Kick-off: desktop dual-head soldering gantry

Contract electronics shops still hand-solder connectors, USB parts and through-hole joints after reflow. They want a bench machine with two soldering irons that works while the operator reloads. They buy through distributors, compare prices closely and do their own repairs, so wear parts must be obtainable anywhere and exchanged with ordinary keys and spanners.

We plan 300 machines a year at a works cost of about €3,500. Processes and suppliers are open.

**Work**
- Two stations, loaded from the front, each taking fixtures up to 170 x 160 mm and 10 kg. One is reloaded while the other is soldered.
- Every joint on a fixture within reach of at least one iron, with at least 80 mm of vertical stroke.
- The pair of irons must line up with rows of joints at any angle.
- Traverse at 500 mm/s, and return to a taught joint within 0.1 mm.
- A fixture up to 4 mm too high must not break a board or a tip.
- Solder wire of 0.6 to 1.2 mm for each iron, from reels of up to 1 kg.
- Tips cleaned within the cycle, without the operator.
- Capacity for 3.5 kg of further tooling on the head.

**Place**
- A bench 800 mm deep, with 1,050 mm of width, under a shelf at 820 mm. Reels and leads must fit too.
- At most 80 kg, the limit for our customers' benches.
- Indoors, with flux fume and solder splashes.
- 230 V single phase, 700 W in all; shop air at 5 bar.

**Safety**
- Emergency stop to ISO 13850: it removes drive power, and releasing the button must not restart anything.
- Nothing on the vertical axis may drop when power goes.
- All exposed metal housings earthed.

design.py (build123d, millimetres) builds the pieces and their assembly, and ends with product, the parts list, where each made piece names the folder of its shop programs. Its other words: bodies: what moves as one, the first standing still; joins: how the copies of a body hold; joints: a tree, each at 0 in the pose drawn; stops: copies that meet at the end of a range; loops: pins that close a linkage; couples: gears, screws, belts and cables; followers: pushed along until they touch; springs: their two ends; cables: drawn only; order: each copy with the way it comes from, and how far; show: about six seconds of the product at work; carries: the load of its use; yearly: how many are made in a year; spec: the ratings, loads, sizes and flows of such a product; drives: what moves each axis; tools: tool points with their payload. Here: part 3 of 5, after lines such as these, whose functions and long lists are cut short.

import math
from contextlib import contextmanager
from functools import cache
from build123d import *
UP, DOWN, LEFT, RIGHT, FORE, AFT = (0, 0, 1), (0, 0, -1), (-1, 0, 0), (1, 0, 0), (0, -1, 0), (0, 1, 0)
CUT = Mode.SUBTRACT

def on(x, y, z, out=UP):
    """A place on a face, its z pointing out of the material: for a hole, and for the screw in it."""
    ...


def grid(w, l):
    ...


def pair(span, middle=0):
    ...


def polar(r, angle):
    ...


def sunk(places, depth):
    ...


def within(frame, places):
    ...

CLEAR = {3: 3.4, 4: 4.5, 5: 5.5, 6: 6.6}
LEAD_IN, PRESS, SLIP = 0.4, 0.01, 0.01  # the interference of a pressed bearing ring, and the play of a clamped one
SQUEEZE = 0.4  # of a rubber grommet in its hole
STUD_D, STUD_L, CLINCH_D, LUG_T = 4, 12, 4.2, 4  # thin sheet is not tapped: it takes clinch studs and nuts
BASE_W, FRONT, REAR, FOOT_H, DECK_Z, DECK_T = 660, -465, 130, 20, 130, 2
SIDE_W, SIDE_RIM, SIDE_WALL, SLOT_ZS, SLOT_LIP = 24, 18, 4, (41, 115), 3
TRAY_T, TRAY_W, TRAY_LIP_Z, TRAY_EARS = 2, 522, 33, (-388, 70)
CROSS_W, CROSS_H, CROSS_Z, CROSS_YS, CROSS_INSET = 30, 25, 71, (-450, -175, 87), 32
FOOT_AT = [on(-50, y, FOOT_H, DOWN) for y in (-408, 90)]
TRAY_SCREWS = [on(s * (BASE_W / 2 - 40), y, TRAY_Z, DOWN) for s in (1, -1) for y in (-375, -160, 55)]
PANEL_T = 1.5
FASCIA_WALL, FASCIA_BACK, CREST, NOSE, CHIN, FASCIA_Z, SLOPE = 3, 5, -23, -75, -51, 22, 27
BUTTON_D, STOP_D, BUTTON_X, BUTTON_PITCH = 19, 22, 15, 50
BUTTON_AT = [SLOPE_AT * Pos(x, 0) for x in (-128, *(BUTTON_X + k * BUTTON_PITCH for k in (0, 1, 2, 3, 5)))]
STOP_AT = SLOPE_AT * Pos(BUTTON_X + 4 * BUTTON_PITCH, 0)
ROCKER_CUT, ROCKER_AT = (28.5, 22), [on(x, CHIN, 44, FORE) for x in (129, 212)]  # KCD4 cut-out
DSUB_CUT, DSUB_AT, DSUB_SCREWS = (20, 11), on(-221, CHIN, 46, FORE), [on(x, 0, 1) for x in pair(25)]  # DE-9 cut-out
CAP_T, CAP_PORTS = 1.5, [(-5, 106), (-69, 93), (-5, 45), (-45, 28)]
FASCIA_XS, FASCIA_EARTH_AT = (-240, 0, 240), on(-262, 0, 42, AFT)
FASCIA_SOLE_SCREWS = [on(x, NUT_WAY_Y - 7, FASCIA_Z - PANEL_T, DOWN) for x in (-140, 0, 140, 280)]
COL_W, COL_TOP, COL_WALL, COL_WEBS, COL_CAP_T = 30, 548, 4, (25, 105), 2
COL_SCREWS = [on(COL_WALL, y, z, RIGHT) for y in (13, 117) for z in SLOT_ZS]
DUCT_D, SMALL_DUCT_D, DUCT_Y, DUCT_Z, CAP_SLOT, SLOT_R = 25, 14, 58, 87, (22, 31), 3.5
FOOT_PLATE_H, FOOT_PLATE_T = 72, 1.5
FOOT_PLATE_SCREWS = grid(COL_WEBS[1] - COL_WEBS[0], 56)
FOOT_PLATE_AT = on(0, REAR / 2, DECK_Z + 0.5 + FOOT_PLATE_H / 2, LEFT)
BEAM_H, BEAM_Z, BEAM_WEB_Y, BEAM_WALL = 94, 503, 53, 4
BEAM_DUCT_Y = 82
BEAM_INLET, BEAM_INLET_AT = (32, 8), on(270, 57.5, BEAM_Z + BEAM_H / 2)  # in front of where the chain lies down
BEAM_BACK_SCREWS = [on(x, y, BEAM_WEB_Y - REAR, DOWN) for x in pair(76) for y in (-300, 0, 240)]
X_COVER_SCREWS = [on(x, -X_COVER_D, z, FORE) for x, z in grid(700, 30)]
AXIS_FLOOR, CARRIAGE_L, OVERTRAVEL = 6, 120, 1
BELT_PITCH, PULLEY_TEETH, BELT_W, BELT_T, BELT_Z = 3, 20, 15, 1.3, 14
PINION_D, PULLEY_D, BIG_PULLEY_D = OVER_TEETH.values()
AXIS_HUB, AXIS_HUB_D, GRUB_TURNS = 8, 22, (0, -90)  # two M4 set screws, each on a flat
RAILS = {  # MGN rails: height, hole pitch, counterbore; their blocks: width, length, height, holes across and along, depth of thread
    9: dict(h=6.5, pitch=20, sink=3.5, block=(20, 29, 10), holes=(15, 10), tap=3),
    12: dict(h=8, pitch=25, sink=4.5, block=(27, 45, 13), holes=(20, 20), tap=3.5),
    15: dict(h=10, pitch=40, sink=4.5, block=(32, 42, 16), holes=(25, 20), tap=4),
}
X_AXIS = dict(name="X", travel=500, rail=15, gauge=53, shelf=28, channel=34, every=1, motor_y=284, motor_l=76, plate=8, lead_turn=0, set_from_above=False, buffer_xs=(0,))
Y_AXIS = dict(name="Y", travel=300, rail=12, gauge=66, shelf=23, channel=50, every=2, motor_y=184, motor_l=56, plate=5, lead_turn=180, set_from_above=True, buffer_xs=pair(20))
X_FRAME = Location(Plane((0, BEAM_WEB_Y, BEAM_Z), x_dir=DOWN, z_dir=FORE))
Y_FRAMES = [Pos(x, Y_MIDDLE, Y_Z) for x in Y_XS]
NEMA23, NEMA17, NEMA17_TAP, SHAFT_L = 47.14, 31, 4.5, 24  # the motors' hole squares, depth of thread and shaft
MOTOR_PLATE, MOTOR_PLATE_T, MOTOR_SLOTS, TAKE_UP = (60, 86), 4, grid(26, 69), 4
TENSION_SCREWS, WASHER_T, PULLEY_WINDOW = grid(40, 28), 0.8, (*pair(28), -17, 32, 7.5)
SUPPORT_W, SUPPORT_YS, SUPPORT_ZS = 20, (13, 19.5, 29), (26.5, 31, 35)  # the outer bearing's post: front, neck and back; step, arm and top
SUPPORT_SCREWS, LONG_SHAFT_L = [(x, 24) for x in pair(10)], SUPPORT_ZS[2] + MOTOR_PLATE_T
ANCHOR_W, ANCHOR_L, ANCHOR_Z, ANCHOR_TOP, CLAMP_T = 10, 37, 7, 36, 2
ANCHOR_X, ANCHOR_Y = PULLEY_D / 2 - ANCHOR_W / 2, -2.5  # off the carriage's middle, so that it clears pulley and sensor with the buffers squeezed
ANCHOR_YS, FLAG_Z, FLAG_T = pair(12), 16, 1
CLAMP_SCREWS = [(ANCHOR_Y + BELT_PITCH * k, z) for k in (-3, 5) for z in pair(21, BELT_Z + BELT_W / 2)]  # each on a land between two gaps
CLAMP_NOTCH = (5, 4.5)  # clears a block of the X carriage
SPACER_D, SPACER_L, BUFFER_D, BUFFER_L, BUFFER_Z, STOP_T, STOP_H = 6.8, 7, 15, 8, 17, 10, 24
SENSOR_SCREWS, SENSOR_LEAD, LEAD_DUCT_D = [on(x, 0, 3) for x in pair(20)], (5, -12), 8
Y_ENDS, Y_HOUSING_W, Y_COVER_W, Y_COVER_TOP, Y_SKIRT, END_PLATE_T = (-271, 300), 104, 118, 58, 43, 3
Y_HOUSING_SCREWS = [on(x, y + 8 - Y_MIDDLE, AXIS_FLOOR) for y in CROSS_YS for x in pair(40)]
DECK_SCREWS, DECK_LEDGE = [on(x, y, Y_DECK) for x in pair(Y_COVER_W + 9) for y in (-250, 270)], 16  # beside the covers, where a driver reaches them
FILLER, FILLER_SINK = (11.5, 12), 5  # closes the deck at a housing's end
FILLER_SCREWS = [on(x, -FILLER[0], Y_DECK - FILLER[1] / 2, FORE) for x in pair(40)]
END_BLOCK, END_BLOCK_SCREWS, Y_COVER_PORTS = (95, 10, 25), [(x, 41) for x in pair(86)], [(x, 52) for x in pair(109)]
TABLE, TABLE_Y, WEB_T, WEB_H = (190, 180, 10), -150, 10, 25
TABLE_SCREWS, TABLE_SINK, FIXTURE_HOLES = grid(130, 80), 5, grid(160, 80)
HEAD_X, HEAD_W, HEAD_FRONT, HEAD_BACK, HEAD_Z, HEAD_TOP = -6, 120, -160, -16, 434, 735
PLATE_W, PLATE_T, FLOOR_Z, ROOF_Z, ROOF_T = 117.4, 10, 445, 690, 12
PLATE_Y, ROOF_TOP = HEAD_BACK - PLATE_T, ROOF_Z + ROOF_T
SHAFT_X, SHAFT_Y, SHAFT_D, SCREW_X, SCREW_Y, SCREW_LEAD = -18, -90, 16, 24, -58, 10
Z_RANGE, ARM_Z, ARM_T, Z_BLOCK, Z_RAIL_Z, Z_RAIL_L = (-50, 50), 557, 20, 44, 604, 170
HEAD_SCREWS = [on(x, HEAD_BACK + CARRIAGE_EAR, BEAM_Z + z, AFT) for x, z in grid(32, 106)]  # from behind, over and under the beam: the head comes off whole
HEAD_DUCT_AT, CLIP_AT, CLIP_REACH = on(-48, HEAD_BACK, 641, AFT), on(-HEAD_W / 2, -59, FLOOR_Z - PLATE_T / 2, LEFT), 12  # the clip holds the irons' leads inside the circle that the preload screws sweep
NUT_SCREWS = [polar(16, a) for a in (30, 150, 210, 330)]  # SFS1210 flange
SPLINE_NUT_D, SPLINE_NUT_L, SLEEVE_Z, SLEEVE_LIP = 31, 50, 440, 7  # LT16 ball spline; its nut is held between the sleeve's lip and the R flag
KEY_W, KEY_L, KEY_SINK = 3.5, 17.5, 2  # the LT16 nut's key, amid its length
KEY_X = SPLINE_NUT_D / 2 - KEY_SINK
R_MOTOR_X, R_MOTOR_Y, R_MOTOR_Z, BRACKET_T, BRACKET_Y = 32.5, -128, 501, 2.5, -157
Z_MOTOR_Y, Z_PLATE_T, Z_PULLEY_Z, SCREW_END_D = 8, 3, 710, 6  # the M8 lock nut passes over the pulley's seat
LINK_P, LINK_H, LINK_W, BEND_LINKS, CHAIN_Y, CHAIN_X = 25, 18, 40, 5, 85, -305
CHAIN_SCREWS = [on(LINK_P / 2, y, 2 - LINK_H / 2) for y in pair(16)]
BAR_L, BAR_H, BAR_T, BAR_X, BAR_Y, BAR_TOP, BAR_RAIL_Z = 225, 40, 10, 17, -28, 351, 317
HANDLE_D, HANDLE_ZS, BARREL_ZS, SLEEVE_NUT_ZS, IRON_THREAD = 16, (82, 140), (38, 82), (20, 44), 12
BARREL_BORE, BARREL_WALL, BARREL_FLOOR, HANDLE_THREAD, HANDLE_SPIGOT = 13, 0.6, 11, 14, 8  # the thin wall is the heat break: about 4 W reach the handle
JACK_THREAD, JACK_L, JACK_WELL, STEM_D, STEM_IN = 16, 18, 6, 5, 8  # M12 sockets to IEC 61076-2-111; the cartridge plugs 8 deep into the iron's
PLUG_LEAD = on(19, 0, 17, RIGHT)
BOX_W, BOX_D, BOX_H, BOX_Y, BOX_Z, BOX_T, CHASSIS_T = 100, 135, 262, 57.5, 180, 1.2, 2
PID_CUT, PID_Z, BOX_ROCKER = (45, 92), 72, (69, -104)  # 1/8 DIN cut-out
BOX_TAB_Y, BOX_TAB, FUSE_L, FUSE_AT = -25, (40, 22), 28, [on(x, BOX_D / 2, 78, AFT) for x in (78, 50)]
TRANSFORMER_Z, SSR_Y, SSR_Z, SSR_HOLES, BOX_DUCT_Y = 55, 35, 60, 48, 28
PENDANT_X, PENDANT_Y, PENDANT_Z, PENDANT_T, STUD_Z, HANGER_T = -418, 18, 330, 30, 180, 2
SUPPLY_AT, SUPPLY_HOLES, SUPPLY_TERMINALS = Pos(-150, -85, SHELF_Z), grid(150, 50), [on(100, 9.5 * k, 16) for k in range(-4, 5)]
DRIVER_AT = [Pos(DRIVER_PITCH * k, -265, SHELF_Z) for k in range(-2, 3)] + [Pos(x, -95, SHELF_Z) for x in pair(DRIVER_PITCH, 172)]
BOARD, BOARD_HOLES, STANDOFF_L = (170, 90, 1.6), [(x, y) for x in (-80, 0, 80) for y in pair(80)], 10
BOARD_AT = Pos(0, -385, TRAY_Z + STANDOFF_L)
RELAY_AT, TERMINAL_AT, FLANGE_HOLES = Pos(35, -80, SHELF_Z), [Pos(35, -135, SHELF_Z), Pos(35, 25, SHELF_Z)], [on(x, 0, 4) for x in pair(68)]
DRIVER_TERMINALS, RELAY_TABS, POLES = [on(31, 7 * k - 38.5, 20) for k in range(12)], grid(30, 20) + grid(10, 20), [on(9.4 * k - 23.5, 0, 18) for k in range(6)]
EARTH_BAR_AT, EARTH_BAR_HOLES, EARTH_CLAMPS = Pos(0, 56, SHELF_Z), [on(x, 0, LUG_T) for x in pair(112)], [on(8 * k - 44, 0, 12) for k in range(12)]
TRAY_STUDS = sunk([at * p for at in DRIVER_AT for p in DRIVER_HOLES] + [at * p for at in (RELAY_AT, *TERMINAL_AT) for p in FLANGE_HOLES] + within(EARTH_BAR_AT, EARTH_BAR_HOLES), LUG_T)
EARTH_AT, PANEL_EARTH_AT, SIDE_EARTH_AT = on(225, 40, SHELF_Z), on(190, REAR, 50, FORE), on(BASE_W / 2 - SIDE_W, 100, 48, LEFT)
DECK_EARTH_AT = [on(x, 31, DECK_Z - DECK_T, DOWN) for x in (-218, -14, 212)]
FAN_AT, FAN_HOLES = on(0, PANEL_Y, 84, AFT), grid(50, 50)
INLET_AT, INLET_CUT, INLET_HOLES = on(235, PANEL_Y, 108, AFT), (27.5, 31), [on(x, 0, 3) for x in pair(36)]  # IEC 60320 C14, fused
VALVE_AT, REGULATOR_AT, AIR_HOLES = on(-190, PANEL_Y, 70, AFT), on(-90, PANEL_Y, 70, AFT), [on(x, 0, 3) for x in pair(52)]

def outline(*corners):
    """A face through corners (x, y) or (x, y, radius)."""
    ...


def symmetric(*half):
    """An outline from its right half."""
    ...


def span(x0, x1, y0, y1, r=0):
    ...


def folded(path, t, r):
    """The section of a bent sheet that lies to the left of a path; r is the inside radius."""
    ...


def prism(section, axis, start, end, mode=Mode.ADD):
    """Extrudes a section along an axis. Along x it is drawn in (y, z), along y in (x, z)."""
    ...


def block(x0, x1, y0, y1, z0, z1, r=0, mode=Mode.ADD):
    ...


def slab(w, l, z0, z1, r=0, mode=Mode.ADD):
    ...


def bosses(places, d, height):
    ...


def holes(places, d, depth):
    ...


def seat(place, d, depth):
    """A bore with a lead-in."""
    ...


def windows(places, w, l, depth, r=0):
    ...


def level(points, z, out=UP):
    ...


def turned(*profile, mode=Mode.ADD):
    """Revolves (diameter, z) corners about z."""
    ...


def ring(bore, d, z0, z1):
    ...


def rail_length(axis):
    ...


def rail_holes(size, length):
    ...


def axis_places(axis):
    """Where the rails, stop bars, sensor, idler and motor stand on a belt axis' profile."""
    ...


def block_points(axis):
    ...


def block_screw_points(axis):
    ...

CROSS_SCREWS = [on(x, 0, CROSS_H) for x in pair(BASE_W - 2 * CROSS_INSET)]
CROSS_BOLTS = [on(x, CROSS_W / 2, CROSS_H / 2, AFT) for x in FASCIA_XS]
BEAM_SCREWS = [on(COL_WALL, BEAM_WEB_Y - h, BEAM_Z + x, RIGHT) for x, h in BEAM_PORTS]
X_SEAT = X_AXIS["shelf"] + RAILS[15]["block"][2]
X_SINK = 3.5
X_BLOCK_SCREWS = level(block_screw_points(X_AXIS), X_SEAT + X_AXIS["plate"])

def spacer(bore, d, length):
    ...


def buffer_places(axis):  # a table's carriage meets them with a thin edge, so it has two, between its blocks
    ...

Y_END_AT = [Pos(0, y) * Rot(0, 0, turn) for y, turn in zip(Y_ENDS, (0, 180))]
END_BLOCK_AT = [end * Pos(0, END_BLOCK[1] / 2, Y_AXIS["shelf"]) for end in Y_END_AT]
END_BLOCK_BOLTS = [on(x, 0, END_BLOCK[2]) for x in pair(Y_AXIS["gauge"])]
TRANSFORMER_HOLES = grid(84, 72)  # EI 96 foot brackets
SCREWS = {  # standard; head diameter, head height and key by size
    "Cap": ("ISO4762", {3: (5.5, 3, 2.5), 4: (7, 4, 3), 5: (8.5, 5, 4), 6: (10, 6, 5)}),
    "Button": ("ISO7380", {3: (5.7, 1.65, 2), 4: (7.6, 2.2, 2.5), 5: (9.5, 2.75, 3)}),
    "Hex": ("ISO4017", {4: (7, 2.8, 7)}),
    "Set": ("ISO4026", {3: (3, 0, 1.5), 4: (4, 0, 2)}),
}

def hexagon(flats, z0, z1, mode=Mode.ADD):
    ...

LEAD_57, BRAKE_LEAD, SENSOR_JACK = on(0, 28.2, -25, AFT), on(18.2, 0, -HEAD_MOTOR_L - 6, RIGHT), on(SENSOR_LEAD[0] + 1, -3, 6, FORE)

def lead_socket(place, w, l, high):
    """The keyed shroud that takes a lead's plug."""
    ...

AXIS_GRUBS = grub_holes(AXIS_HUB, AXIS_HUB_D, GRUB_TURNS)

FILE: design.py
@cache
def make_belt(centres, width, d=PULLEY_D, small=PULLEY_D):
    """The belt's back, round a wheel of diameter d at the origin and a small one along y."""
    lean = math.degrees(math.asin((d - small) / 2 / centres))
    with BuildPart() as part:  # without its teeth
        for grow, mode in ((BELT_T, Mode.ADD), (0, CUT)):
            r0, r1 = d / 2 + grow, small / 2 + grow
            (x0, y0), (x1, y1) = polar(r0, lean), polar(r1, lean)
            with BuildSketch():
                with BuildLine():
                    near = ThreePointArc((-x0, y0), (0, -r0), (x0, y0))
                    far = ThreePointArc((x1, centres + y1), (0, centres + r1), (-x1, centres + y1))
                    Line(near @ 1, far @ 0)
                    Line(far @ 1, near @ 0)
                make_face()
            extrude(amount=width, mode=mode)
    return part.part


@cache
def make_home_sensor():
    with BuildPart() as part:
        slab(26, 7, 0, 3, 2)
        slab(13, 6, 3, 12)
        slab(6, 6, 4, 12, mode=CUT)
        holes(SENSOR_SCREWS, CLEAR[3], 3)
        lead_socket(SENSOR_JACK, 6, 5, 3.5)
    return part.part


@cache
def make_rubber_mount(d, height, stud):
    with BuildPart() as part:
        turned((0, -10), (stud, -10), (stud, 0), (d, 0), (d, height, d / 8), (0, height))
    return part.part


@cache
def make_slot_nut():
    with BuildPart() as part:
        slab(20, 16, -6, 0, 1)
        holes([Pos()], 6, 6)
    return part.part


@cache
def make_ball_screw():  # without its ball track
    shoulder, top, d = ROOF_TOP - 10, Z_PULLEY_Z + 18, 8 - SLIP
    with BuildPart() as part:
        turned((0, FLOOR_Z - 5), (d, FLOOR_Z - 5), (d, FLOOR_Z + 0.5), (10, FLOOR_Z + 0.5), (12, FLOOR_Z + 2), (12, shoulder - 4), (10.4, shoulder - 3), (10.4, shoulder), (d, shoulder),
               (d, Z_PULLEY_Z), (SCREW_END_D - SLIP, Z_PULLEY_Z), (SCREW_END_D - SLIP, top - LEAD_IN), (SCREW_END_D - 2 * LEAD_IN, top), (0, top))
        block(SCREW_END_D / 2 - 0.5, 8, -8, 8, Z_PULLEY_Z, top, mode=CUT)
    return part.part


@cache
def make_ball_nut():
    with BuildPart() as part:
        turned((12.1, -32), (24, -32), (24, 0), (40, 0), (40, 10), (12.1, 10))
        slab(50, 30, -32, 10, mode=Mode.INTERSECT)
        holes(level(NUT_SCREWS, 10), CLEAR[4], 10)
    return part.part


@cache
def make_spline_shaft():
    shoulder, d = ARM_Z + ARM_T - 12, 12 - SLIP
    with BuildPart() as part:
        turned((0, BAR_TOP + 0.5), (SHAFT_D - 1, BAR_TOP + 0.5), (SHAFT_D, BAR_TOP + 1), (SHAFT_D, shoulder - 0.5), (SHAFT_D - 1, shoulder), (d, shoulder), (d, shoulder + 20), (0, shoulder + 20))
        for x in pair(SHAFT_D):  # ball tracks
            block(*pair(2, x), *pair(3.2), BAR_TOP, shoulder, mode=CUT)
    return part.part


def key_section():
    return span(*pair(KEY_W), *pair(KEY_L, SPLINE_NUT_L / 2), KEY_W / 2)


@cache
def make_spline_key():
    with BuildPart() as part:
        prism(key_section(), "x", KEY_X, KEY_X + KEY_W)
    return part.part


@cache
def make_spline_nut():
    with BuildPart() as part:
        ring(SHAFT_D + 0.06, SPLINE_NUT_D, 0, SPLINE_NUT_L)
        for x in pair(SHAFT_D):  # rows of balls
            block(*pair(1.94, x), *pair(3.14), 0, SPLINE_NUT_L)
        prism(key_section(), "x", KEY_X, SPLINE_NUT_D, CUT)
    return part.part


@cache
def make_chain_link(end=False):
    half, high = LINK_W / 2, LINK_H / 2
    with BuildPart() as part:
        block(high + 0.3, LINK_P - high - 0.3, -half, half, -high, high)
        block(7, LINK_P - 7, 5 - half, half - 5, -high, high)
        block(0, LINK_P, 5 - half, half - 5, 2 - high, high if end else high - 2, mode=CUT)
        for s in (-1, 1):
            prism(outline((-high, -high, high), (high + 1, -high), (high + 1, high), (-high, high, high)), "y", *sorted((s * (half - 5), s * (half - 2.6))))
            prism(outline((LINK_P - high - 1, -high), (LINK_P + high, -high, high), (LINK_P + high, high, high), (LINK_P - high - 1, high)), "y", *sorted((s * (half - 2.4), s * half)))
            bosses([on(0, s * (half - 3), 0, (0, s, 0))], 6, 2.6)
            holes([on(LINK_P, s * half, 0, (0, s, 0))], 6.3, 2.4)
        if end:
            holes(CHAIN_SCREWS, CLEAR[3], 2)
    return part.part


@cache
def make_soldering_tip():
    top = BARREL_ZS[0]
    with BuildPart() as part:
        turned((0, 0), (1, 0), (9, 15), (9, top - 4), (10.6, top - 4), (10.6, top), (6.05, top), (6.05, 16), (0, 16))
    return part.part


@cache
def make_heater():
    with BuildPart() as part:
        bosses([Pos(0, 0, 17)], 6, BARREL_ZS[0] - 17)
    return part.part


@cache
def make_cartridge_stem():
    """The heater's cold end: a thin tube round its leads, with a flat beside its contacts."""
    low, flange, top = BARREL_ZS[0], HANDLE_ZS[0] - HANDLE_SPIGOT, HANDLE_ZS[1] - JACK_L + STEM_IN
    with BuildPart() as part:
        turned((0, low), (STEM_D, low), (STEM_D, flange - 3), (10.6, flange - 3), (10.6, flange), (STEM_D, flange), (STEM_D, top - 0.5), (STEM_D - 1, top), (0, top))
        block(STEM_D / 2 - 0.7, STEM_D, *pair(STEM_D), top - STEM_IN - 2, top, mode=CUT)
    return part.part


JACK_POLES = [(0, 0), *grid(3.6, 3.6)]


@cache
def make_round_socket(cartridge=False):
    """A keyed M12 socket. The iron's has sprung contacts for the cartridge in its tail."""
    with BuildPart() as part:
        hexagon(18, 0, 2)
        turned((0, -JACK_L), (12, -JACK_L), (12, -8), (JACK_THREAD, -8), (JACK_THREAD, 0), (0, 0))
        turned((8, -JACK_WELL), (IRON_THREAD, -JACK_WELL), (IRON_THREAD, 2), (0, 2), (0, 1), (7.2, 1), (8, 0.6), mode=CUT)
        block(3, 4.5, *pair(1.6), -JACK_WELL, 1, mode=CUT)  # keyway
        holes(level(JACK_POLES, 1), 1.5, JACK_WELL)
        if cartridge:
            seat(on(0, 0, -JACK_L, DOWN), STEM_D + 0.05, STEM_IN + 1)
            block(STEM_D / 2 - 0.65, STEM_D / 2 + 1, *pair(STEM_D), LEAD_IN - JACK_L, STEM_IN + 1 - JACK_L)
    return part.part


@cache
def make_iron_plug():  # angled, so that its lead passes under the head with Z at the top
    with BuildPart() as part:
        turned((8.1, -JACK_WELL), (10.6, -JACK_WELL), (10.6, 1.5 - JACK_WELL), (9.6, 1.5 - JACK_WELL), (9.6, 10.2), (13, 10.2), (13, 23, 1), (0, 23), (0, 1.5), (8.1, 1.5))
        block(3.2, 4.3, *pair(1.4), -JACK_WELL, 1.5)  # key
        bosses(level(JACK_POLES, 1.5, DOWN), 1.5, JACK_WELL)
        bosses(sunk([PLUG_LEAD], PLUG_LEAD.position.X), 9, PLUG_LEAD.position.X)
    return part.part


@cache
def make_coupling_nut():  # turns on the plug
    with BuildPart() as part:
        turned((9.7, 1.5 - JACK_WELL), (IRON_THREAD, 1.5 - JACK_WELL), (IRON_THREAD, 2.5), (15, 2.5), (15, 10), (9.7, 10))
    return part.part


@cache
def make_fuse_holder():
    with BuildPart() as part:
        turned((0, -FUSE_L), (10, -FUSE_L), (10, -10), (12, -10), (12, 0), (15, 0), (15, 3), (12, 3), (12, 10, 1), (0, 10))
        windows([on(0, 0, 10)], 8, 1.2, 1.5)
    return part.part


@cache
def make_tube_fitting():
    with BuildPart() as part:
        turned((2, -4), (5, -4), (5, 0), (8, 0), (8, 17), (6.5, 17), (6.5, 20), (9, 20), (9, 22), (4, 22), (4, 8), (2, 8))
        hexagon(9, 0, 6)
        holes([on(0, 0, 6)], 2, 6)
    return part.part


@cache
def make_air_union():
    with BuildPart() as part:
        turned((4, -14), (9, -14), (9, -12), (7, -12), (10, -10), (10, 4), (7, 6), (9, 6), (9, 8), (3.92, 8), (3.92, 0), (3, 0), (3, -4), (4, -4))
    return part.part


@cache
def make_air_splitter():
    with BuildPart() as part:
        slab(19, 10, -16, 0, 5)
        bosses([on(0, 0, -16, DOWN)], 11, 16)
        holes([on(x, 0, 0) for x in pair(9)] + [on(0, 0, -32, DOWN)], 4, 12)
    return part.part


@cache
def make_gland(length, bore):
    with BuildPart() as part:
        turned((0, -8), (12, -8), (12, 0), (13, 0), (13, length, 2), (0, length))
        hexagon(15, 0, 3.5)
        holes([on(0, 0, length)], bore, length + 8)
    return part.part


@cache
def make_grommet(d, length):
    with BuildPart() as part:
        turned((d - 2.4, -length), (d + SQUEEZE, -length), (d + SQUEEZE, 0), (d + 2.4, 0), (d + 2.4, 1), (d - 2.4, 1, 0.8))
    return part.part


@cache
def make_slot_grommet(w, l, length):
    with BuildPart() as part:
        for grow, low, mode in ((SQUEEZE, -length, Mode.ADD), (2.4, 0, Mode.ADD), (-2, -length, CUT)):
            slab(w + grow, l + grow, low, 1, SLOT_R + grow / 2, mode)
    return part.part


@cache
def make_cable_clip():
    with BuildPart() as part:
        prism(outline((5, 0), (5, 1.5), (6.5 - CLIP_REACH, 1.5, 1), (6.5 - CLIP_REACH, 7.4, 3.5), (-6.5 - CLIP_REACH, 7.4, 3.5), (-6.5 - CLIP_REACH, 0, 3.5)), "y", *pair(10))
        prism(span(*pair(10.6, -CLIP_REACH), 1.1, 6.3, 2.6), "y", *pair(10), CUT)
        holes([on(0, 0, 1.5)], CLEAR[3], 1.5)
    return part.part


@cache
def make_push_button():
    with BuildPart() as part:
        turned((0, -30), (16, -30), (16, -16), (BUTTON_D, -16), (BUTTON_D, 0), (23, 0), (20, 2), (15.6, 2), (15.6, 1), (14.6, 1), (14.6, 2.6, 1), (0, 2.6))
    return part.part


@cache
def make_stop_button():
    with BuildPart() as part:
        turned((0, -36), (20, -36), (20, -16), (STOP_D, -16), (STOP_D, 0), (26, 0), (26, 5), (19, 5), (19, 8), (31, 8, 1), (31, 19, 4), (0, 20))
    return part.part


@cache
def make_stop_collar():
    with BuildPart() as part:
        turned((STOP_D + 0.25, 0), (42, 0), (40, 3), (STOP_D + 0.25, 3))
    return part.part


def barbs(w, l, panel):
    """Spring catches on a panel part's two sides."""
    for s in (-1, 1):
        prism(outline((s * (w / 2 - 1.2), 0), (s * (w / 2 - 0.1), 0), (s * (w / 2 - 0.1), -panel), (s * (w / 2 + 0.5), -panel), (s * (w / 2 - 0.1), -panel - 6), (s * (w / 2 - 1.2), -panel - 6)), "y", *pair(l))


@cache
def make_rocker(panel):
    w, l = ROCKER_CUT
    with BuildPart() as part:
        slab(32, 25, 0, 2, 1)
        slab(w - 5, l - 0.2, -20, 0, 2)
        barbs(w, 8, panel)
    return part.part


@cache
def make_rocker_key():
    with BuildPart() as part:
        prism(outline((-11.5, 2), (11.5, 2), (11.5, 6), (0, 3.6), (-11.5, 3.2)), "y", *pair(17))
    return part.part


@cache
def make_serial_socket():
    with BuildPart() as part:
        slab(31, 12.5, 0, 1, 1.5)
        slab(DSUB_CUT[0] - 0.6, DSUB_CUT[1] - 0.6, -10, 0, 3)
        holes(DSUB_SCREWS, 3.2, 1)
    return part.part


@cache
def make_serial_insert():
    with BuildPart() as part:
        prism(symmetric((7.6, -4, 2), (9, 4, 2)), "z", 1, 7)
        holes([on(2.77 * (k - (n - 1) / 2), y, 7) for n, y in ((5, 1.42), (4, -1.42)) for k in range(n)], 1.1, 4)
    return part.part


@cache
def make_temperature_controller():
    w, l = PID_CUT
    with BuildPart() as part:
        slab(50, 96, 0, 5, 5)
        slab(42, 86, 4.4, 5, 3, CUT)
        bosses(level([(-13, -20), (0, -20), (13, -20), (0, -31), (13, -31)], 4.4), 6, 0.6)
        bosses(level([(17, 24), (17, 9), (17, -5)], 4.4), 3, 0.4)
        slab(w - 5, l - 0.3, -70, 0)
        barbs(w, 20, BOX_T)
    return part.part


SCREEN, SCREEN_Z, KEYPAD, KEYPAD_Z = (67, 49), 168, (64, 100), 67


def pendant_outline(inset=0):
    return symmetric((43 - inset, inset, 7 - inset), (43 - inset, 118 + inset / 5, 20 + inset), (54 - inset, 144 + inset / 5, 20 - inset), (54 - inset, 214 - 0.8 * inset, 8 - inset), (0, 226 - inset, 90 - inset))

@cache
def make_pendant():
    with BuildPart() as part:
        prism(pendant_outline(), "z", -PENDANT_T, 0)
        fillet(part.faces().sort_by(Axis.Z)[-1].edges(), 4)
        for outer, inner, zs in ((-1, 0.8, pair(1, -10)), (5, 6, (-0.8, 0))):  # the seam of its two shells, and the rim of its face
            prism(Face(pendant_outline(outer).outer_wire(), [pendant_outline(inner).outer_wire()]), "z", *zs, CUT)
        windows([on(0, SCREEN_Z, 0)], SCREEN[0] + 11, SCREEN[1] + 10, 0.6, 2)
        windows([on(0, SCREEN_Z, 0)], *SCREEN, 2)
        windows([on(0, KEYPAD_Z, 0)], *KEYPAD, 1, 2)
        prism(folded([(-32, 212), (-20, 234), (20, 234), (32, 212)], 4, 8), "z", -18, -12)  # carrying loop
        bosses([on(0, STUD_Z, -PENDANT_T, DOWN)], 6, HANGER_T + 0.3)
        bosses([on(0, STUD_Z, -PENDANT_T - HANGER_T - 0.3, DOWN)], 13, 2)
        bosses([on(14, 0, -PENDANT_T / 2, FORE)], 10, 4)
    return part.part


@cache
def make_pendant_screen():
    with BuildPart() as part:
        slab(*SCREEN, -2, -1)
    return part.part


@cache
def make_pendant_keypad():
    with BuildPart() as part:
        slab(*KEYPAD, -1, 0, 2)
        with BuildSketch():
            with Locations(*[(x, 40) for x in (-23, 0, 23)], *[(23, y) for y in (26, 13, 0)]):
                RectangleRounded(13, 9, 1.5)
            with Locations((-9, 13)), GridLocations(14, 13, 3, 3):
                RectangleRounded(11, 9, 2)
            with Locations((-8, -27)), GridLocations(9.2, 10.5, 5, 4):
                RectangleRounded(7.8, 8.5, 1)
            with Locations((23, -27)), GridLocations(0, 10.5, 1, 4):
                RectangleRounded(13, 8.5, 1)
        extrude(amount=0.8)
    return part.part


@cache
def make_power_supply():
    with BuildPart() as part:
        slab(215, 115, 0, 30, 1)
        block(93, 108, *pair(90), 16, 30, mode=CUT)  # terminals
        bosses(SUPPLY_TERMINALS, 6, 2)
        windows([on(-60 + 8 * k, 0, 30) for k in range(8)], 4, 56, 1, 2)
        holes(level(SUPPLY_HOLES, 0, DOWN), 4, 7)
    return part.part


@cache
def make_stepper_driver():
    with BuildPart() as part:
        slab(76, 118, 0, 4, 1)
        slab(76, 100, 4, 34, 1)
        block(24, 38, *pair(88), 20, 34, mode=CUT)  # terminals
        bosses(DRIVER_TERMINALS, 4, 1.5)
        windows(level([(0, y) for y in pair(118)], 4), CLEAR[4], 10.5, 4, CLEAR[4] / 2)
    return part.part


@cache
def make_stop_relay():
    with BuildPart() as part:
        slab(78, 34, 0, 4, 2)
        slab(52, 34, 4, 46, 1)
        for x, y in RELAY_TABS:
            block(*pair(6.3, x), *pair(0.8, y), 46, 54)
        holes(FLANGE_HOLES, CLEAR[4], 4)
    return part.part


@cache
def make_terminal_block():
    with BuildPart() as part:
        slab(78, 24, 0, 4, 2)
        slab(58, 24, 4, 18)
        windows(POLES, 8, 24, 5)
        holes(FLANGE_HOLES, CLEAR[4], 4)
    return part.part


@cache
def make_earth_bar():
    with BuildPart() as part:
        slab(124, 10, 0, LUG_T, 2)
        slab(98, 10, LUG_T, 10)
        bosses(sunk(EARTH_CLAMPS, 2), 6, 2)
        holes(EARTH_BAR_HOLES, CLEAR[4], LUG_T)
    return part.part


@cache
def make_earth_lug():
    with BuildPart() as part:
        block(-4.5, 14, *pair(9), 0, 4, 4)
        holes([on(0, 0, 4)], 4.3, 4)
    return part.part


@cache
def make_mains_inlet():
    with BuildPart() as part:
        slab(44, 35, 0, 3, 5)
        windows([on(0, 12, 3)], 22, 5, 1)  # fuse drawer
        slab(INLET_CUT[0] - 0.4, INLET_CUT[1] - 0.4, -22, 0, 1.5)
        prism(symmetric((12, -8, 1), (12, 3), (7, 8)), "z", -14, 3, CUT)
        bosses(level([(-7, -2), (0, 2), (7, -2)], -14), 3, 13)
        holes(INLET_HOLES, CLEAR[3], 3)
    return part.part


@cache
def make_fan():
    with BuildPart() as part:
        slab(60, 60, -15, 0, 4)
        holes([Pos()], 57, 15)
        bosses([Pos(0, 0, -15)], 25, 15)
        for k in range(7):
            prism(Rot(0, 0, 360 * k / 7) * outline((10, -3), (29, -3), (26, 11), (10, 3)), "z", -9, -7)
        holes(level(FAN_HOLES, 0), 4.3, 15)
    return part.part


@cache
def make_air_valve():
    with BuildPart() as part:
        slab(60, 20, 0, 3, 2)
        block(*pair(36), -14, 20, 0, 22, 1)
        block(*pair(22), -44, -14, 0, 22, 3)
        holes(AIR_HOLES, CLEAR[3], 3)
    return part.part


@cache
def make_air_regulator():
    with BuildPart() as part:
        slab(60, 20, 0, 3, 2)
        slab(30, 26, 0, 30, 2)
        bosses([on(0, -13, 16, FORE)], 22, 26)
        bosses([on(0, 13, 16, AFT)], 24, 34)
        holes(AIR_HOLES, CLEAR[3], 3)
    return part.part


@cache
def make_heater_transformer():
    with BuildPart() as part:
        slab(96, 86, 0, 4, 2)
        slab(96, 46, 4, 84, 1)
        slab(62, 82, 20, 68, 8)
        holes(level(TRANSFORMER_HOLES, 4), CLEAR[4], 4)
    return part.part


@cache
def make_heater_relay():
    with BuildPart() as part:
        slab(44, 58, 0, 4, 2)
        slab(44, 38, 4, 24, 1)
        bosses(level(grid(28, 26), 24), 7, 2)
        holes([on(0, y, 4) for y in pair(SSR_HOLES)], CLEAR[4], 4)
    return part.part


@cache
def make_standoff():
    return spacer(3, CLINCH_D, STANDOFF_L)


@cache
def make_clinch_stud():
    with BuildPart() as part:
        bosses([Pos()], STUD_D, STUD_L)
    return part.part


@cache
def make_clinch_nut():
    with BuildPart() as part:
        turned((3, -0.9), (CLINCH_D, -0.9), (CLINCH_D, 0), (6.3, 0), (6.3, 1.5), (3, 1.5))
    return part.part


# ---------------------------------------------------------------- Where each copy goes, in the order of assembly

AT, BODIES, STEPS, JOINS, JOINTS, COUPLES, DRIVES, SPRINGS, STOPS, FOLLOWERS, FASTENERS = {}, {"frame": []}, [[]], [], [], [], [], [], [], [], {}


def way_of(place, way=UP):
    return [round(c, 5) + 0 for c in (place * Pos(way)).position - place.position]


def point_of(place, x=0, y=0, z=0):
    return [round(c, 3) for c in (place * Pos(x, y, z)).position]


def put(piece, places, body="frame", way=UP, travel=40, unit=False, **how):
    """Adds copies, each coming from that way of its own frame. A unit's part comes with the copies before it."""
    names, steps = [], {}
    for place in places if isinstance(places, list) else [places]:
        AT.setdefault(piece, []).append(place)
        names.append(f"{piece}-{len(AT[piece])}")
        steps.setdefault(tuple(way_of(place, way)), []).append(names[-1])
    BODIES.setdefault(body, []).extend(names)
    if unit:
        STEPS[-1][-1]["put"] += names
    else:
        STEPS[-1] += [{"put": list(names), **how}] if how else [{"put": some, "from": list(source), "travel": travel} for source, some in steps.items()]
    return names if isinstance(places, list) else names[0]


def screws(kind, size, length, places, body="frame"):
    name = f"{kind} screw M{size}x{length}"  # in drives, rails and all that moves they are set with medium thread locker, which is not listed
    FASTENERS[name] = {"bought": f"{SCREWS[kind][0]} M{size}x{length}", "finish": "blackened steel" if kind == "Set" else "stainless steel"}
    return put(name, places, body, travel=length + (7 if kind == "Cap" else 2))


@contextmanager
def group(name, way=UP, travel=60):
    STEPS.append([])
    yield
    steps = STEPS.pop()
    STEPS[-1] += [{"group": name, "steps": steps}, {"put": ["@" + name], "from": list(way), "travel": travel}]


def bearing(number, place, inner_body, outer_body, way=UP, travel=20):
    return put(f"Bearing {number} inner ring", place, inner_body, way, travel), put(f"Bearing {number} outer ring", place, outer_body, unit=True)


def joint(name, kind, parent, body, place, way=UP, **more):
    JOINTS.append({"name": name, "type": kind, "on": parent, "moves": body, "at": point_of(place), "axis": way_of(place, way), **more})


def belt_axis(name, axis, profile, frame, body, carriage_y, rating):
    """Motor, rails, idler, belt and its anchor on a profile."""
    at, size, rotor, idler = axis_places(axis), axis["rail"], name + " rotor", name + " idler"
    motor, post, length, seat_z = frame * at["motor"], frame * at["idler"], rail_length(axis), axis["shelf"] + RAILS[size]["block"][2]
    face = motor * Pos(0, 0, -MOTOR_PLATE_T)
    grommet(LEAD_DUCT_D, AXIS_FLOOR, frame * at["sensor"] * Pos(*SENSOR_LEAD), put(profile, frame))
    with group(name + " motor", way_of(frame, DOWN), 120):
        put("Motor plate", motor)
        by = [put(f"{axis['name']} stepper motor", face * Rot(0, 0, axis["lead_turn"]), way=DOWN), put(f"{axis['name']} stepper rotor", face, rotor, unit=True)]
        screws("Cap", 4, 10, within(face, level(grid(NEMA23, NEMA23), -5, DOWN)))
        hub = motor * Pos(0, 0, BELT_Z - AXIS_HUB - 1.5)
        pulley = put("Axis pulley", hub, rotor)
        screws("Set", 4, 6, within(hub, sunk(AXIS_GRUBS, 1.5)), rotor)
        with group(name + " support", way_of(frame)):
            support = put("Pulley support", motor)
            JOINS.append([bearing("MR148", motor * Pos(0, 0, SUPPORT_ZS[1]), rotor, "frame")[1], support, "press"])
        screws("Cap", 4, 30, within(motor, level(SUPPORT_SCREWS, SUPPORT_ZS[0])))
    if axis["set_from_above"]:
        put("Washer M4", within(motor, level(TENSION_SCREWS, AXIS_FLOOR)))
        screws("Cap", 4, 10, within(motor, level(TENSION_SCREWS, AXIS_FLOOR + WASHER_T)))
    else:
        screws("Cap", 4, 10, within(face, level(MOTOR_SLOTS, 0, DOWN)))
    put(f"{axis['name']} rail", within(frame, at["rails"]))
    screws("Cap", 3, RAILS[size]["h"], [frame * rail * p for rail in at["rails"] for p in sunk(rail_holes(size, length)[::axis["every"]], RAILS[size]["sink"] - RAILS[size]["h"])])
    blocks = [put(f"MGN{size} block", frame * Pos(x, carriage_y + y, axis["shelf"]), body, AFT, length / 2 - carriage_y - y + 30) for x, y in block_points(axis)]
    for k, stop in enumerate(within(frame, at["stops"]), 1):
        with group(f"{name} stop {k}", way_of(frame)):
            put(f"{axis['name']} stop bar", stop)
            put("Rubber buffer", within(stop, buffer_places(axis)))
        screws("Cap", 4, 30, [stop * on(x, 0, STOP_H) for x in pair(axis["gauge"])])
    home_sensor(frame * at["sensor"], "frame")
    put("Idler foot", post)
    with group(idler, way_of(frame)):
        wheel = put("Idler pulley", post * Pos(0, 0, SPACER_L), idler)
        rings = [bearing("685", post * Pos(0, 0, SPACER_L), "frame", idler, DOWN)]
        put("Bearing spacer", post * Pos(0, 0, SPACER_L + 5))
        rings.append(bearing("685", post * Pos(0, 0, 2 * SPACER_L + 5), "frame", idler))
    JOINS.extend([outer, wheel, "press"] for _, outer in rings)
    screws("Button", 5, 30, post * Pos(0, 0, 2 * SPACER_L + 10))
    anchor = frame * Pos(ANCHOR_X, carriage_y)
    with group(name + " anchor", way_of(frame)):
        grip = put("Belt anchor", anchor, body)
        put("Home flag", anchor * Pos(-ANCHOR_W / 2, 0), body, LEFT)
        screws("Button", 3, 6, [anchor * on(-ANCHOR_W / 2 - FLAG_T, y, FLAG_Z, LEFT) for y in ANCHOR_YS], body)
        put("Belt clamp", anchor * Pos(ANCHOR_W / 2 + BELT_T, 0), body, RIGHT)
        screws("Button", 3, 10, [anchor * on(ANCHOR_W / 2 + BELT_T + CLAMP_T, y, z, RIGHT) for y, z in CLAMP_SCREWS], body)
    if axis is X_AXIS:  # the clamp's end lies under a block, which is still loose on its rail
        STEPS[-1][-1]["aside"] = {blocks[2]: way_of(frame, (0, -CLAMP_NOTCH[0], 0))}
    belt = put(f"{axis['name']} belt", post * Pos(0, 0, BELT_Z - AXIS_FLOOR), in_place="threaded")  # cut from the roll; its ends are clamped before the anchor is laid in
    joint(name, "slide", "frame", body, frame * Pos(0, carriage_y, seat_z), AFT, range=list(pair(axis["travel"], -carriage_y)))
    joint(rotor, "hinge", "frame", rotor, face)
    joint(idler, "hinge", "frame", idler, post * Pos(0, 0, 2 * SPACER_L))
    COUPLES.append({"follows": rotor, "drive": name, "ratio": 360 / (PULLEY_TEETH * BELT_PITCH), "between": [pulley, grip], "belt": belt})  # the anchor is no wheel: it rides on the belt
    COUPLES.append({"follows": idler, "drive": rotor, "between": [wheel, pulley], "belt": belt})
    DRIVES.append({"joint": name, "by": by, "speed": 500, **rating})


def belt_centres(axis):
    return axis["motor_y"] - axis_places(axis)["idler"].position.Y


def home_sensor(place, body):
    put("Home sensor", place, body, travel=15)
    screws("Button", 3, 8, within(place, SENSOR_SCREWS), body)


def rocker(piece, colour, place, panel):
    JOINS.append([put(piece, place), panel, "snap"])
    put(f"{colour} rocker key", place, unit=True)


def grommet(d, length, place, wall, body="frame"):
    name = f"Grommet {d}x{length}"
    FASTENERS[name] = {"bought": f"sleeve grommet for a {d} mm hole, {length} long", "material": "rubber", "finish": "black rubber"}
    JOINS.append([put(name, place, body, travel=length + 2), wall, "press"])


def clinch(piece, places, sheet, way=DOWN):
    JOINS.extend([name, sheet, "press"] for name in put(piece, places, way=way, travel=15))  # the sheet flows into their ribs and undercuts, which are not drawn


def earth(place, sheet, t):
    """An earth lug on a stud of its own, on a spot that is masked from the coat."""
    clinch("Clinch stud", sunk([place], t), sheet)
    put("Earth lug", place, travel=15)
    put("Lock nut M4", sunk([place], -LUG_T), travel=10)


def bolts(size, length, places, grip, body="frame"):
    screws("Button", size, length, places, body)
    put(f"Lock nut M{size}", [p * on(0, 0, -grip, DOWN) for p in places], body, travel=10)


def gland(piece, places, wall, tail=8):
    put(piece, places)
    put("Lock nut M12", [p * on(0, 0, -wall, DOWN) for p in places], travel=tail + 2)


SIDES = (("Left", -1), ("Right", 1))
FASCIA_AT = Pos(0, FRONT, 0)


def build_base():
    tray = put("Bottom tray", Pos())
    clinch("Standoff", within(BOARD_AT, level(BOARD_HOLES, -STANDOFF_L)), tray)
    clinch("Clinch stud", sunk(TRAY_STUDS, TRAY_T), tray)
    earth(EARTH_AT, tray, TRAY_T)
    for side, s in SIDES:
        member = put(f"{side} side member", Pos(s * BASE_W / 2, 0, 0), way=(s, 0, 0), travel=60)
        grommet(DUCT_D, SIDE_W + COL_WALL, on(s * (BASE_W / 2 - SIDE_W), DUCT_Y, DUCT_Z, (-s, 0, 0)), member)
        put("Earth lug", handed(SIDE_EARTH_AT, s))
        screws("Cap", 4, 8, handed(SIDE_EARTH_AT, s) * Pos(0, 0, LUG_T))
    screws("Button", 4, 8, TRAY_SCREWS)
    put("Rubber foot", [on(s * (BASE_W / 2 + p.position.X), p.position.Y, FOOT_H, DOWN) for _, s in SIDES for p in FOOT_AT])
    with group("fascia", FORE):
        fascia = put("Fascia", FASCIA_AT)
        put("Push button", within(FASCIA_AT, BUTTON_AT))
        put("Button nut", [FASCIA_AT * p * on(0, 0, -FASCIA_WALL, DOWN) for p in BUTTON_AT], travel=120)
        put("Stop collar", FASCIA_AT * STOP_AT)
        put("Emergency stop button", FASCIA_AT * STOP_AT * Pos(0, 0, 3))
        put("Stop nut", FASCIA_AT * STOP_AT * on(0, 0, -FASCIA_WALL, DOWN), travel=120)
        put("Fascia sole", FASCIA_AT, way=DOWN)
        screws("Button", 3, 6, within(FASCIA_AT, FASCIA_SOLE_SCREWS))
        for colour, place in zip(("Green", "Red"), ROCKER_AT):
            rocker("Rocker switch", colour, FASCIA_AT * place, fascia)
        put("Serial socket", FASCIA_AT * DSUB_AT)
        put("Serial insert", FASCIA_AT * DSUB_AT, unit=True)
        screws("Button", 3, 6, within(FASCIA_AT * DSUB_AT, DSUB_SCREWS))
        for _, s in SIDES:
            put("Fascia end cap", FASCIA_AT * Pos(s * (BASE_W + CAP_T) / 2 - CAP_T / 2, 0), way=(s, 0, 0))
            screws("Button", 3, 8, [FASCIA_AT * on(s * (BASE_W / 2 + CAP_T), y, z, (s, 0, 0)) for y, z in CAP_PORTS])
        put("Earth lug", FASCIA_AT * FASCIA_EARTH_AT)
        screws("Cap", 4, 10, FASCIA_AT * FASCIA_EARTH_AT * Pos(0, 0, LUG_T))
    put("Power supply", SUPPLY_AT)
    screws("Button", 4, 6, within(SUPPLY_AT, level(SUPPLY_HOLES, -TRAY_T, DOWN)))
    put("Stepper driver", DRIVER_AT)
    put("Stop relay", RELAY_AT)
    put("Terminal block", TERMINAL_AT)
    put("Earth bar", EARTH_BAR_AT)
    put("Lock nut M4", sunk(TRAY_STUDS, -LUG_T))
    put("Motion board", BOARD_AT)
    screws("Button", 3, 6, within(BOARD_AT, level(BOARD_HOLES, BOARD[2])))
    members = [Pos(0, y, CROSS_Z) for y in CROSS_YS]
    put("Cross member", members, path=[[0, 2, 0], [0, 0, 70]])
    screws("Cap", 5, 35, [at * p for at in members for p in CROSS_SCREWS] + within(members[0], CROSS_BOLTS))


def build_tables():
    seat_z = Y_AXIS["shelf"] + RAILS[12]["block"][2] + Y_AXIS["plate"]
    for k, frame in enumerate(Y_FRAMES, 1):
        with group(f"Y{k} unit", travel=120):
            belt_axis(f"Y{k}", Y_AXIS, "Y housing", frame, f"table {k}", TABLE_Y, {"rated": 65, "peak": 125})
        screws("Cap", 5, 16, within(frame, Y_HOUSING_SCREWS))
    for strip, lug in zip(("Left deck", "Deck", "Right deck"), DECK_EARTH_AT):
        with group(strip.lower()):
            earth(lug, put(strip, Pos(0, 0, DECK_Z)), DECK_T)
            if strip == "Left deck":
                build_cleaner()
    for k, frame in enumerate(Y_FRAMES, 1):
        screws("Button", 3, 6, within(frame, DECK_SCREWS))
        carriage = frame * Pos(0, TABLE_Y, seat_z)
        put("Y carriage", carriage * Pos(0, 0, -Y_AXIS["plate"]), f"table {k}")
        screws("Cap", 3, 8, within(carriage, level(block_screw_points(Y_AXIS), 0)), f"table {k}")
        screws("Cap", 4, 12, [carriage * Pos(ANCHOR_X, y) for y in ANCHOR_YS], f"table {k}")
        for which, end, at in zip(("front", "rear"), within(frame, Y_END_AT), END_BLOCK_AT):
            with group(f"Y{k} {which} end"):
                put("Y end block", frame * at)
                put("Deck filler", end, way=FORE)
                screws("Cap", 3, 12, within(end, sunk(FILLER_SCREWS, FILLER_SINK)))
        screws("Cap", 4, 30, [frame * at * p for at in END_BLOCK_AT for p in END_BLOCK_BOLTS])
        put("Y cover", frame)
        for end in within(frame, Y_END_AT):
            put("Y end plate", end, way=FORE)
            screws("Button", 4, 12, [end * on(x, -END_PLATE_T, z, FORE) for x, z in END_BLOCK_SCREWS])
            screws("Button", 3, 10, [end * on(x, -END_PLATE_T, z, FORE) for x, z in Y_COVER_PORTS])
        table = frame * Pos(0, TABLE_Y, seat_z + WEB_H)
        put("Table web", [table * Pos(x, 0, -WEB_H) for x, _ in TABLE_SCREWS[::2]], f"table {k}")
        put("Table", table, f"table {k}")
        screws("Cap", 4, 35, within(table, level(TABLE_SCREWS, TABLE[2] - TABLE_SINK)), f"table {k}")


def handed(place, s):
    """A place of the right side, on side s."""
    p, out = place.position, way_of(place)
    return on(s * p.X, p.Y, p.Z, (s * out[0], out[1], out[2]))


def build_bridge():
    right = Pos(BASE_W / 2, 0, 0)
    for side, s in SIDES:
        for screw in within(right, COL_SCREWS):
            put("Slot nut", handed(screw, s) * Pos(0, 0, -COL_WALL - SLOT_LIP), way=RIGHT, travel=REAR + 15 - screw.position.Y)
        put(f"{side} column", Pos(s * BASE_W / 2, 0, 0), way=(s, 0, 0))
        screws("Cap", 6, 12, [handed(p, s) for p in within(right, COL_SCREWS)])
        plate = handed(right * FOOT_PLATE_AT, s)
        put("Column foot plate", plate)
        screws("Button", 3, 8, within(plate, level(FOOT_PLATE_SCREWS, FOOT_PLATE_T)))
    with group("beam", travel=120):
        belt_axis("X", X_AXIS, "Beam", X_FRAME, "head", HEAD_X, {"rated": 105, "peak": 205})
        JOINS.append([put("Beam grommet", BEAM_INLET_AT), "Beam-1", "press"])
        carriage = X_FRAME * Pos(0, HEAD_X)
        put("X carriage", carriage, "head")
        screws("Cap", 3, 8, within(carriage, sunk(X_BLOCK_SCREWS, X_SINK)), "head")
        screws("Hex", 4, 25, [carriage * on(ANCHOR_X, y, X_SEAT + X_AXIS["plate"]) for y in ANCHOR_YS], "head")  # a spanner reaches them behind the head
    screws("Cap", 6, 16, [handed(p, s) for _, s in SIDES for p in within(right, BEAM_SCREWS)])
    for side, s in SIDES:
        grommet(DUCT_D, COL_WALL, on(s * BASE_W / 2, BEAM_DUCT_Y, BEAM_Z, (-s, 0, 0)), f"{side} column-1")
    put("Beam back", X_FRAME * Pos(0, 0, BEAM_WEB_Y - REAR), way=DOWN)
    screws("Button", 3, 6, within(X_FRAME, sunk(BEAM_BACK_SCREWS, -PANEL_T)))
    put("Beam cover", Pos(0, 0, BEAM_Z), way=FORE)
    screws("Button", 4, 16, within(Pos(0, 0, BEAM_Z), X_COVER_SCREWS))
    for x, turn in zip(pair(BASE_W + COL_W), (0, 180)):
        cap = Pos(x, REAR / 2, COL_TOP) * Rot(0, 0, turn) * Pos(0, -REAR / 2)
        JOINS.append([put("Column cap", cap), put("Cap grommet", cap * Pos(0, CHAIN_Y, COL_CAP_T)), "press"])
        screws("Button", 3, 8, [cap * on(0, y, COL_CAP_T) for y in COL_WEBS])


HEAD = Pos(HEAD_X, 0, 0)
SHAFT, SCREW = HEAD * Pos(SHAFT_X, SHAFT_Y, 0), HEAD * Pos(SCREW_X, SCREW_Y, 0)
R_CENTRES = math.hypot(R_MOTOR_X - SHAFT_X, R_MOTOR_Y - SHAFT_Y)


def build_head():
    with group("head", FORE, 120):  # built and run on the bench
        build_head_drives()
    screws("Cap", 5, 16, within(HEAD, HEAD_SCREWS), "head")
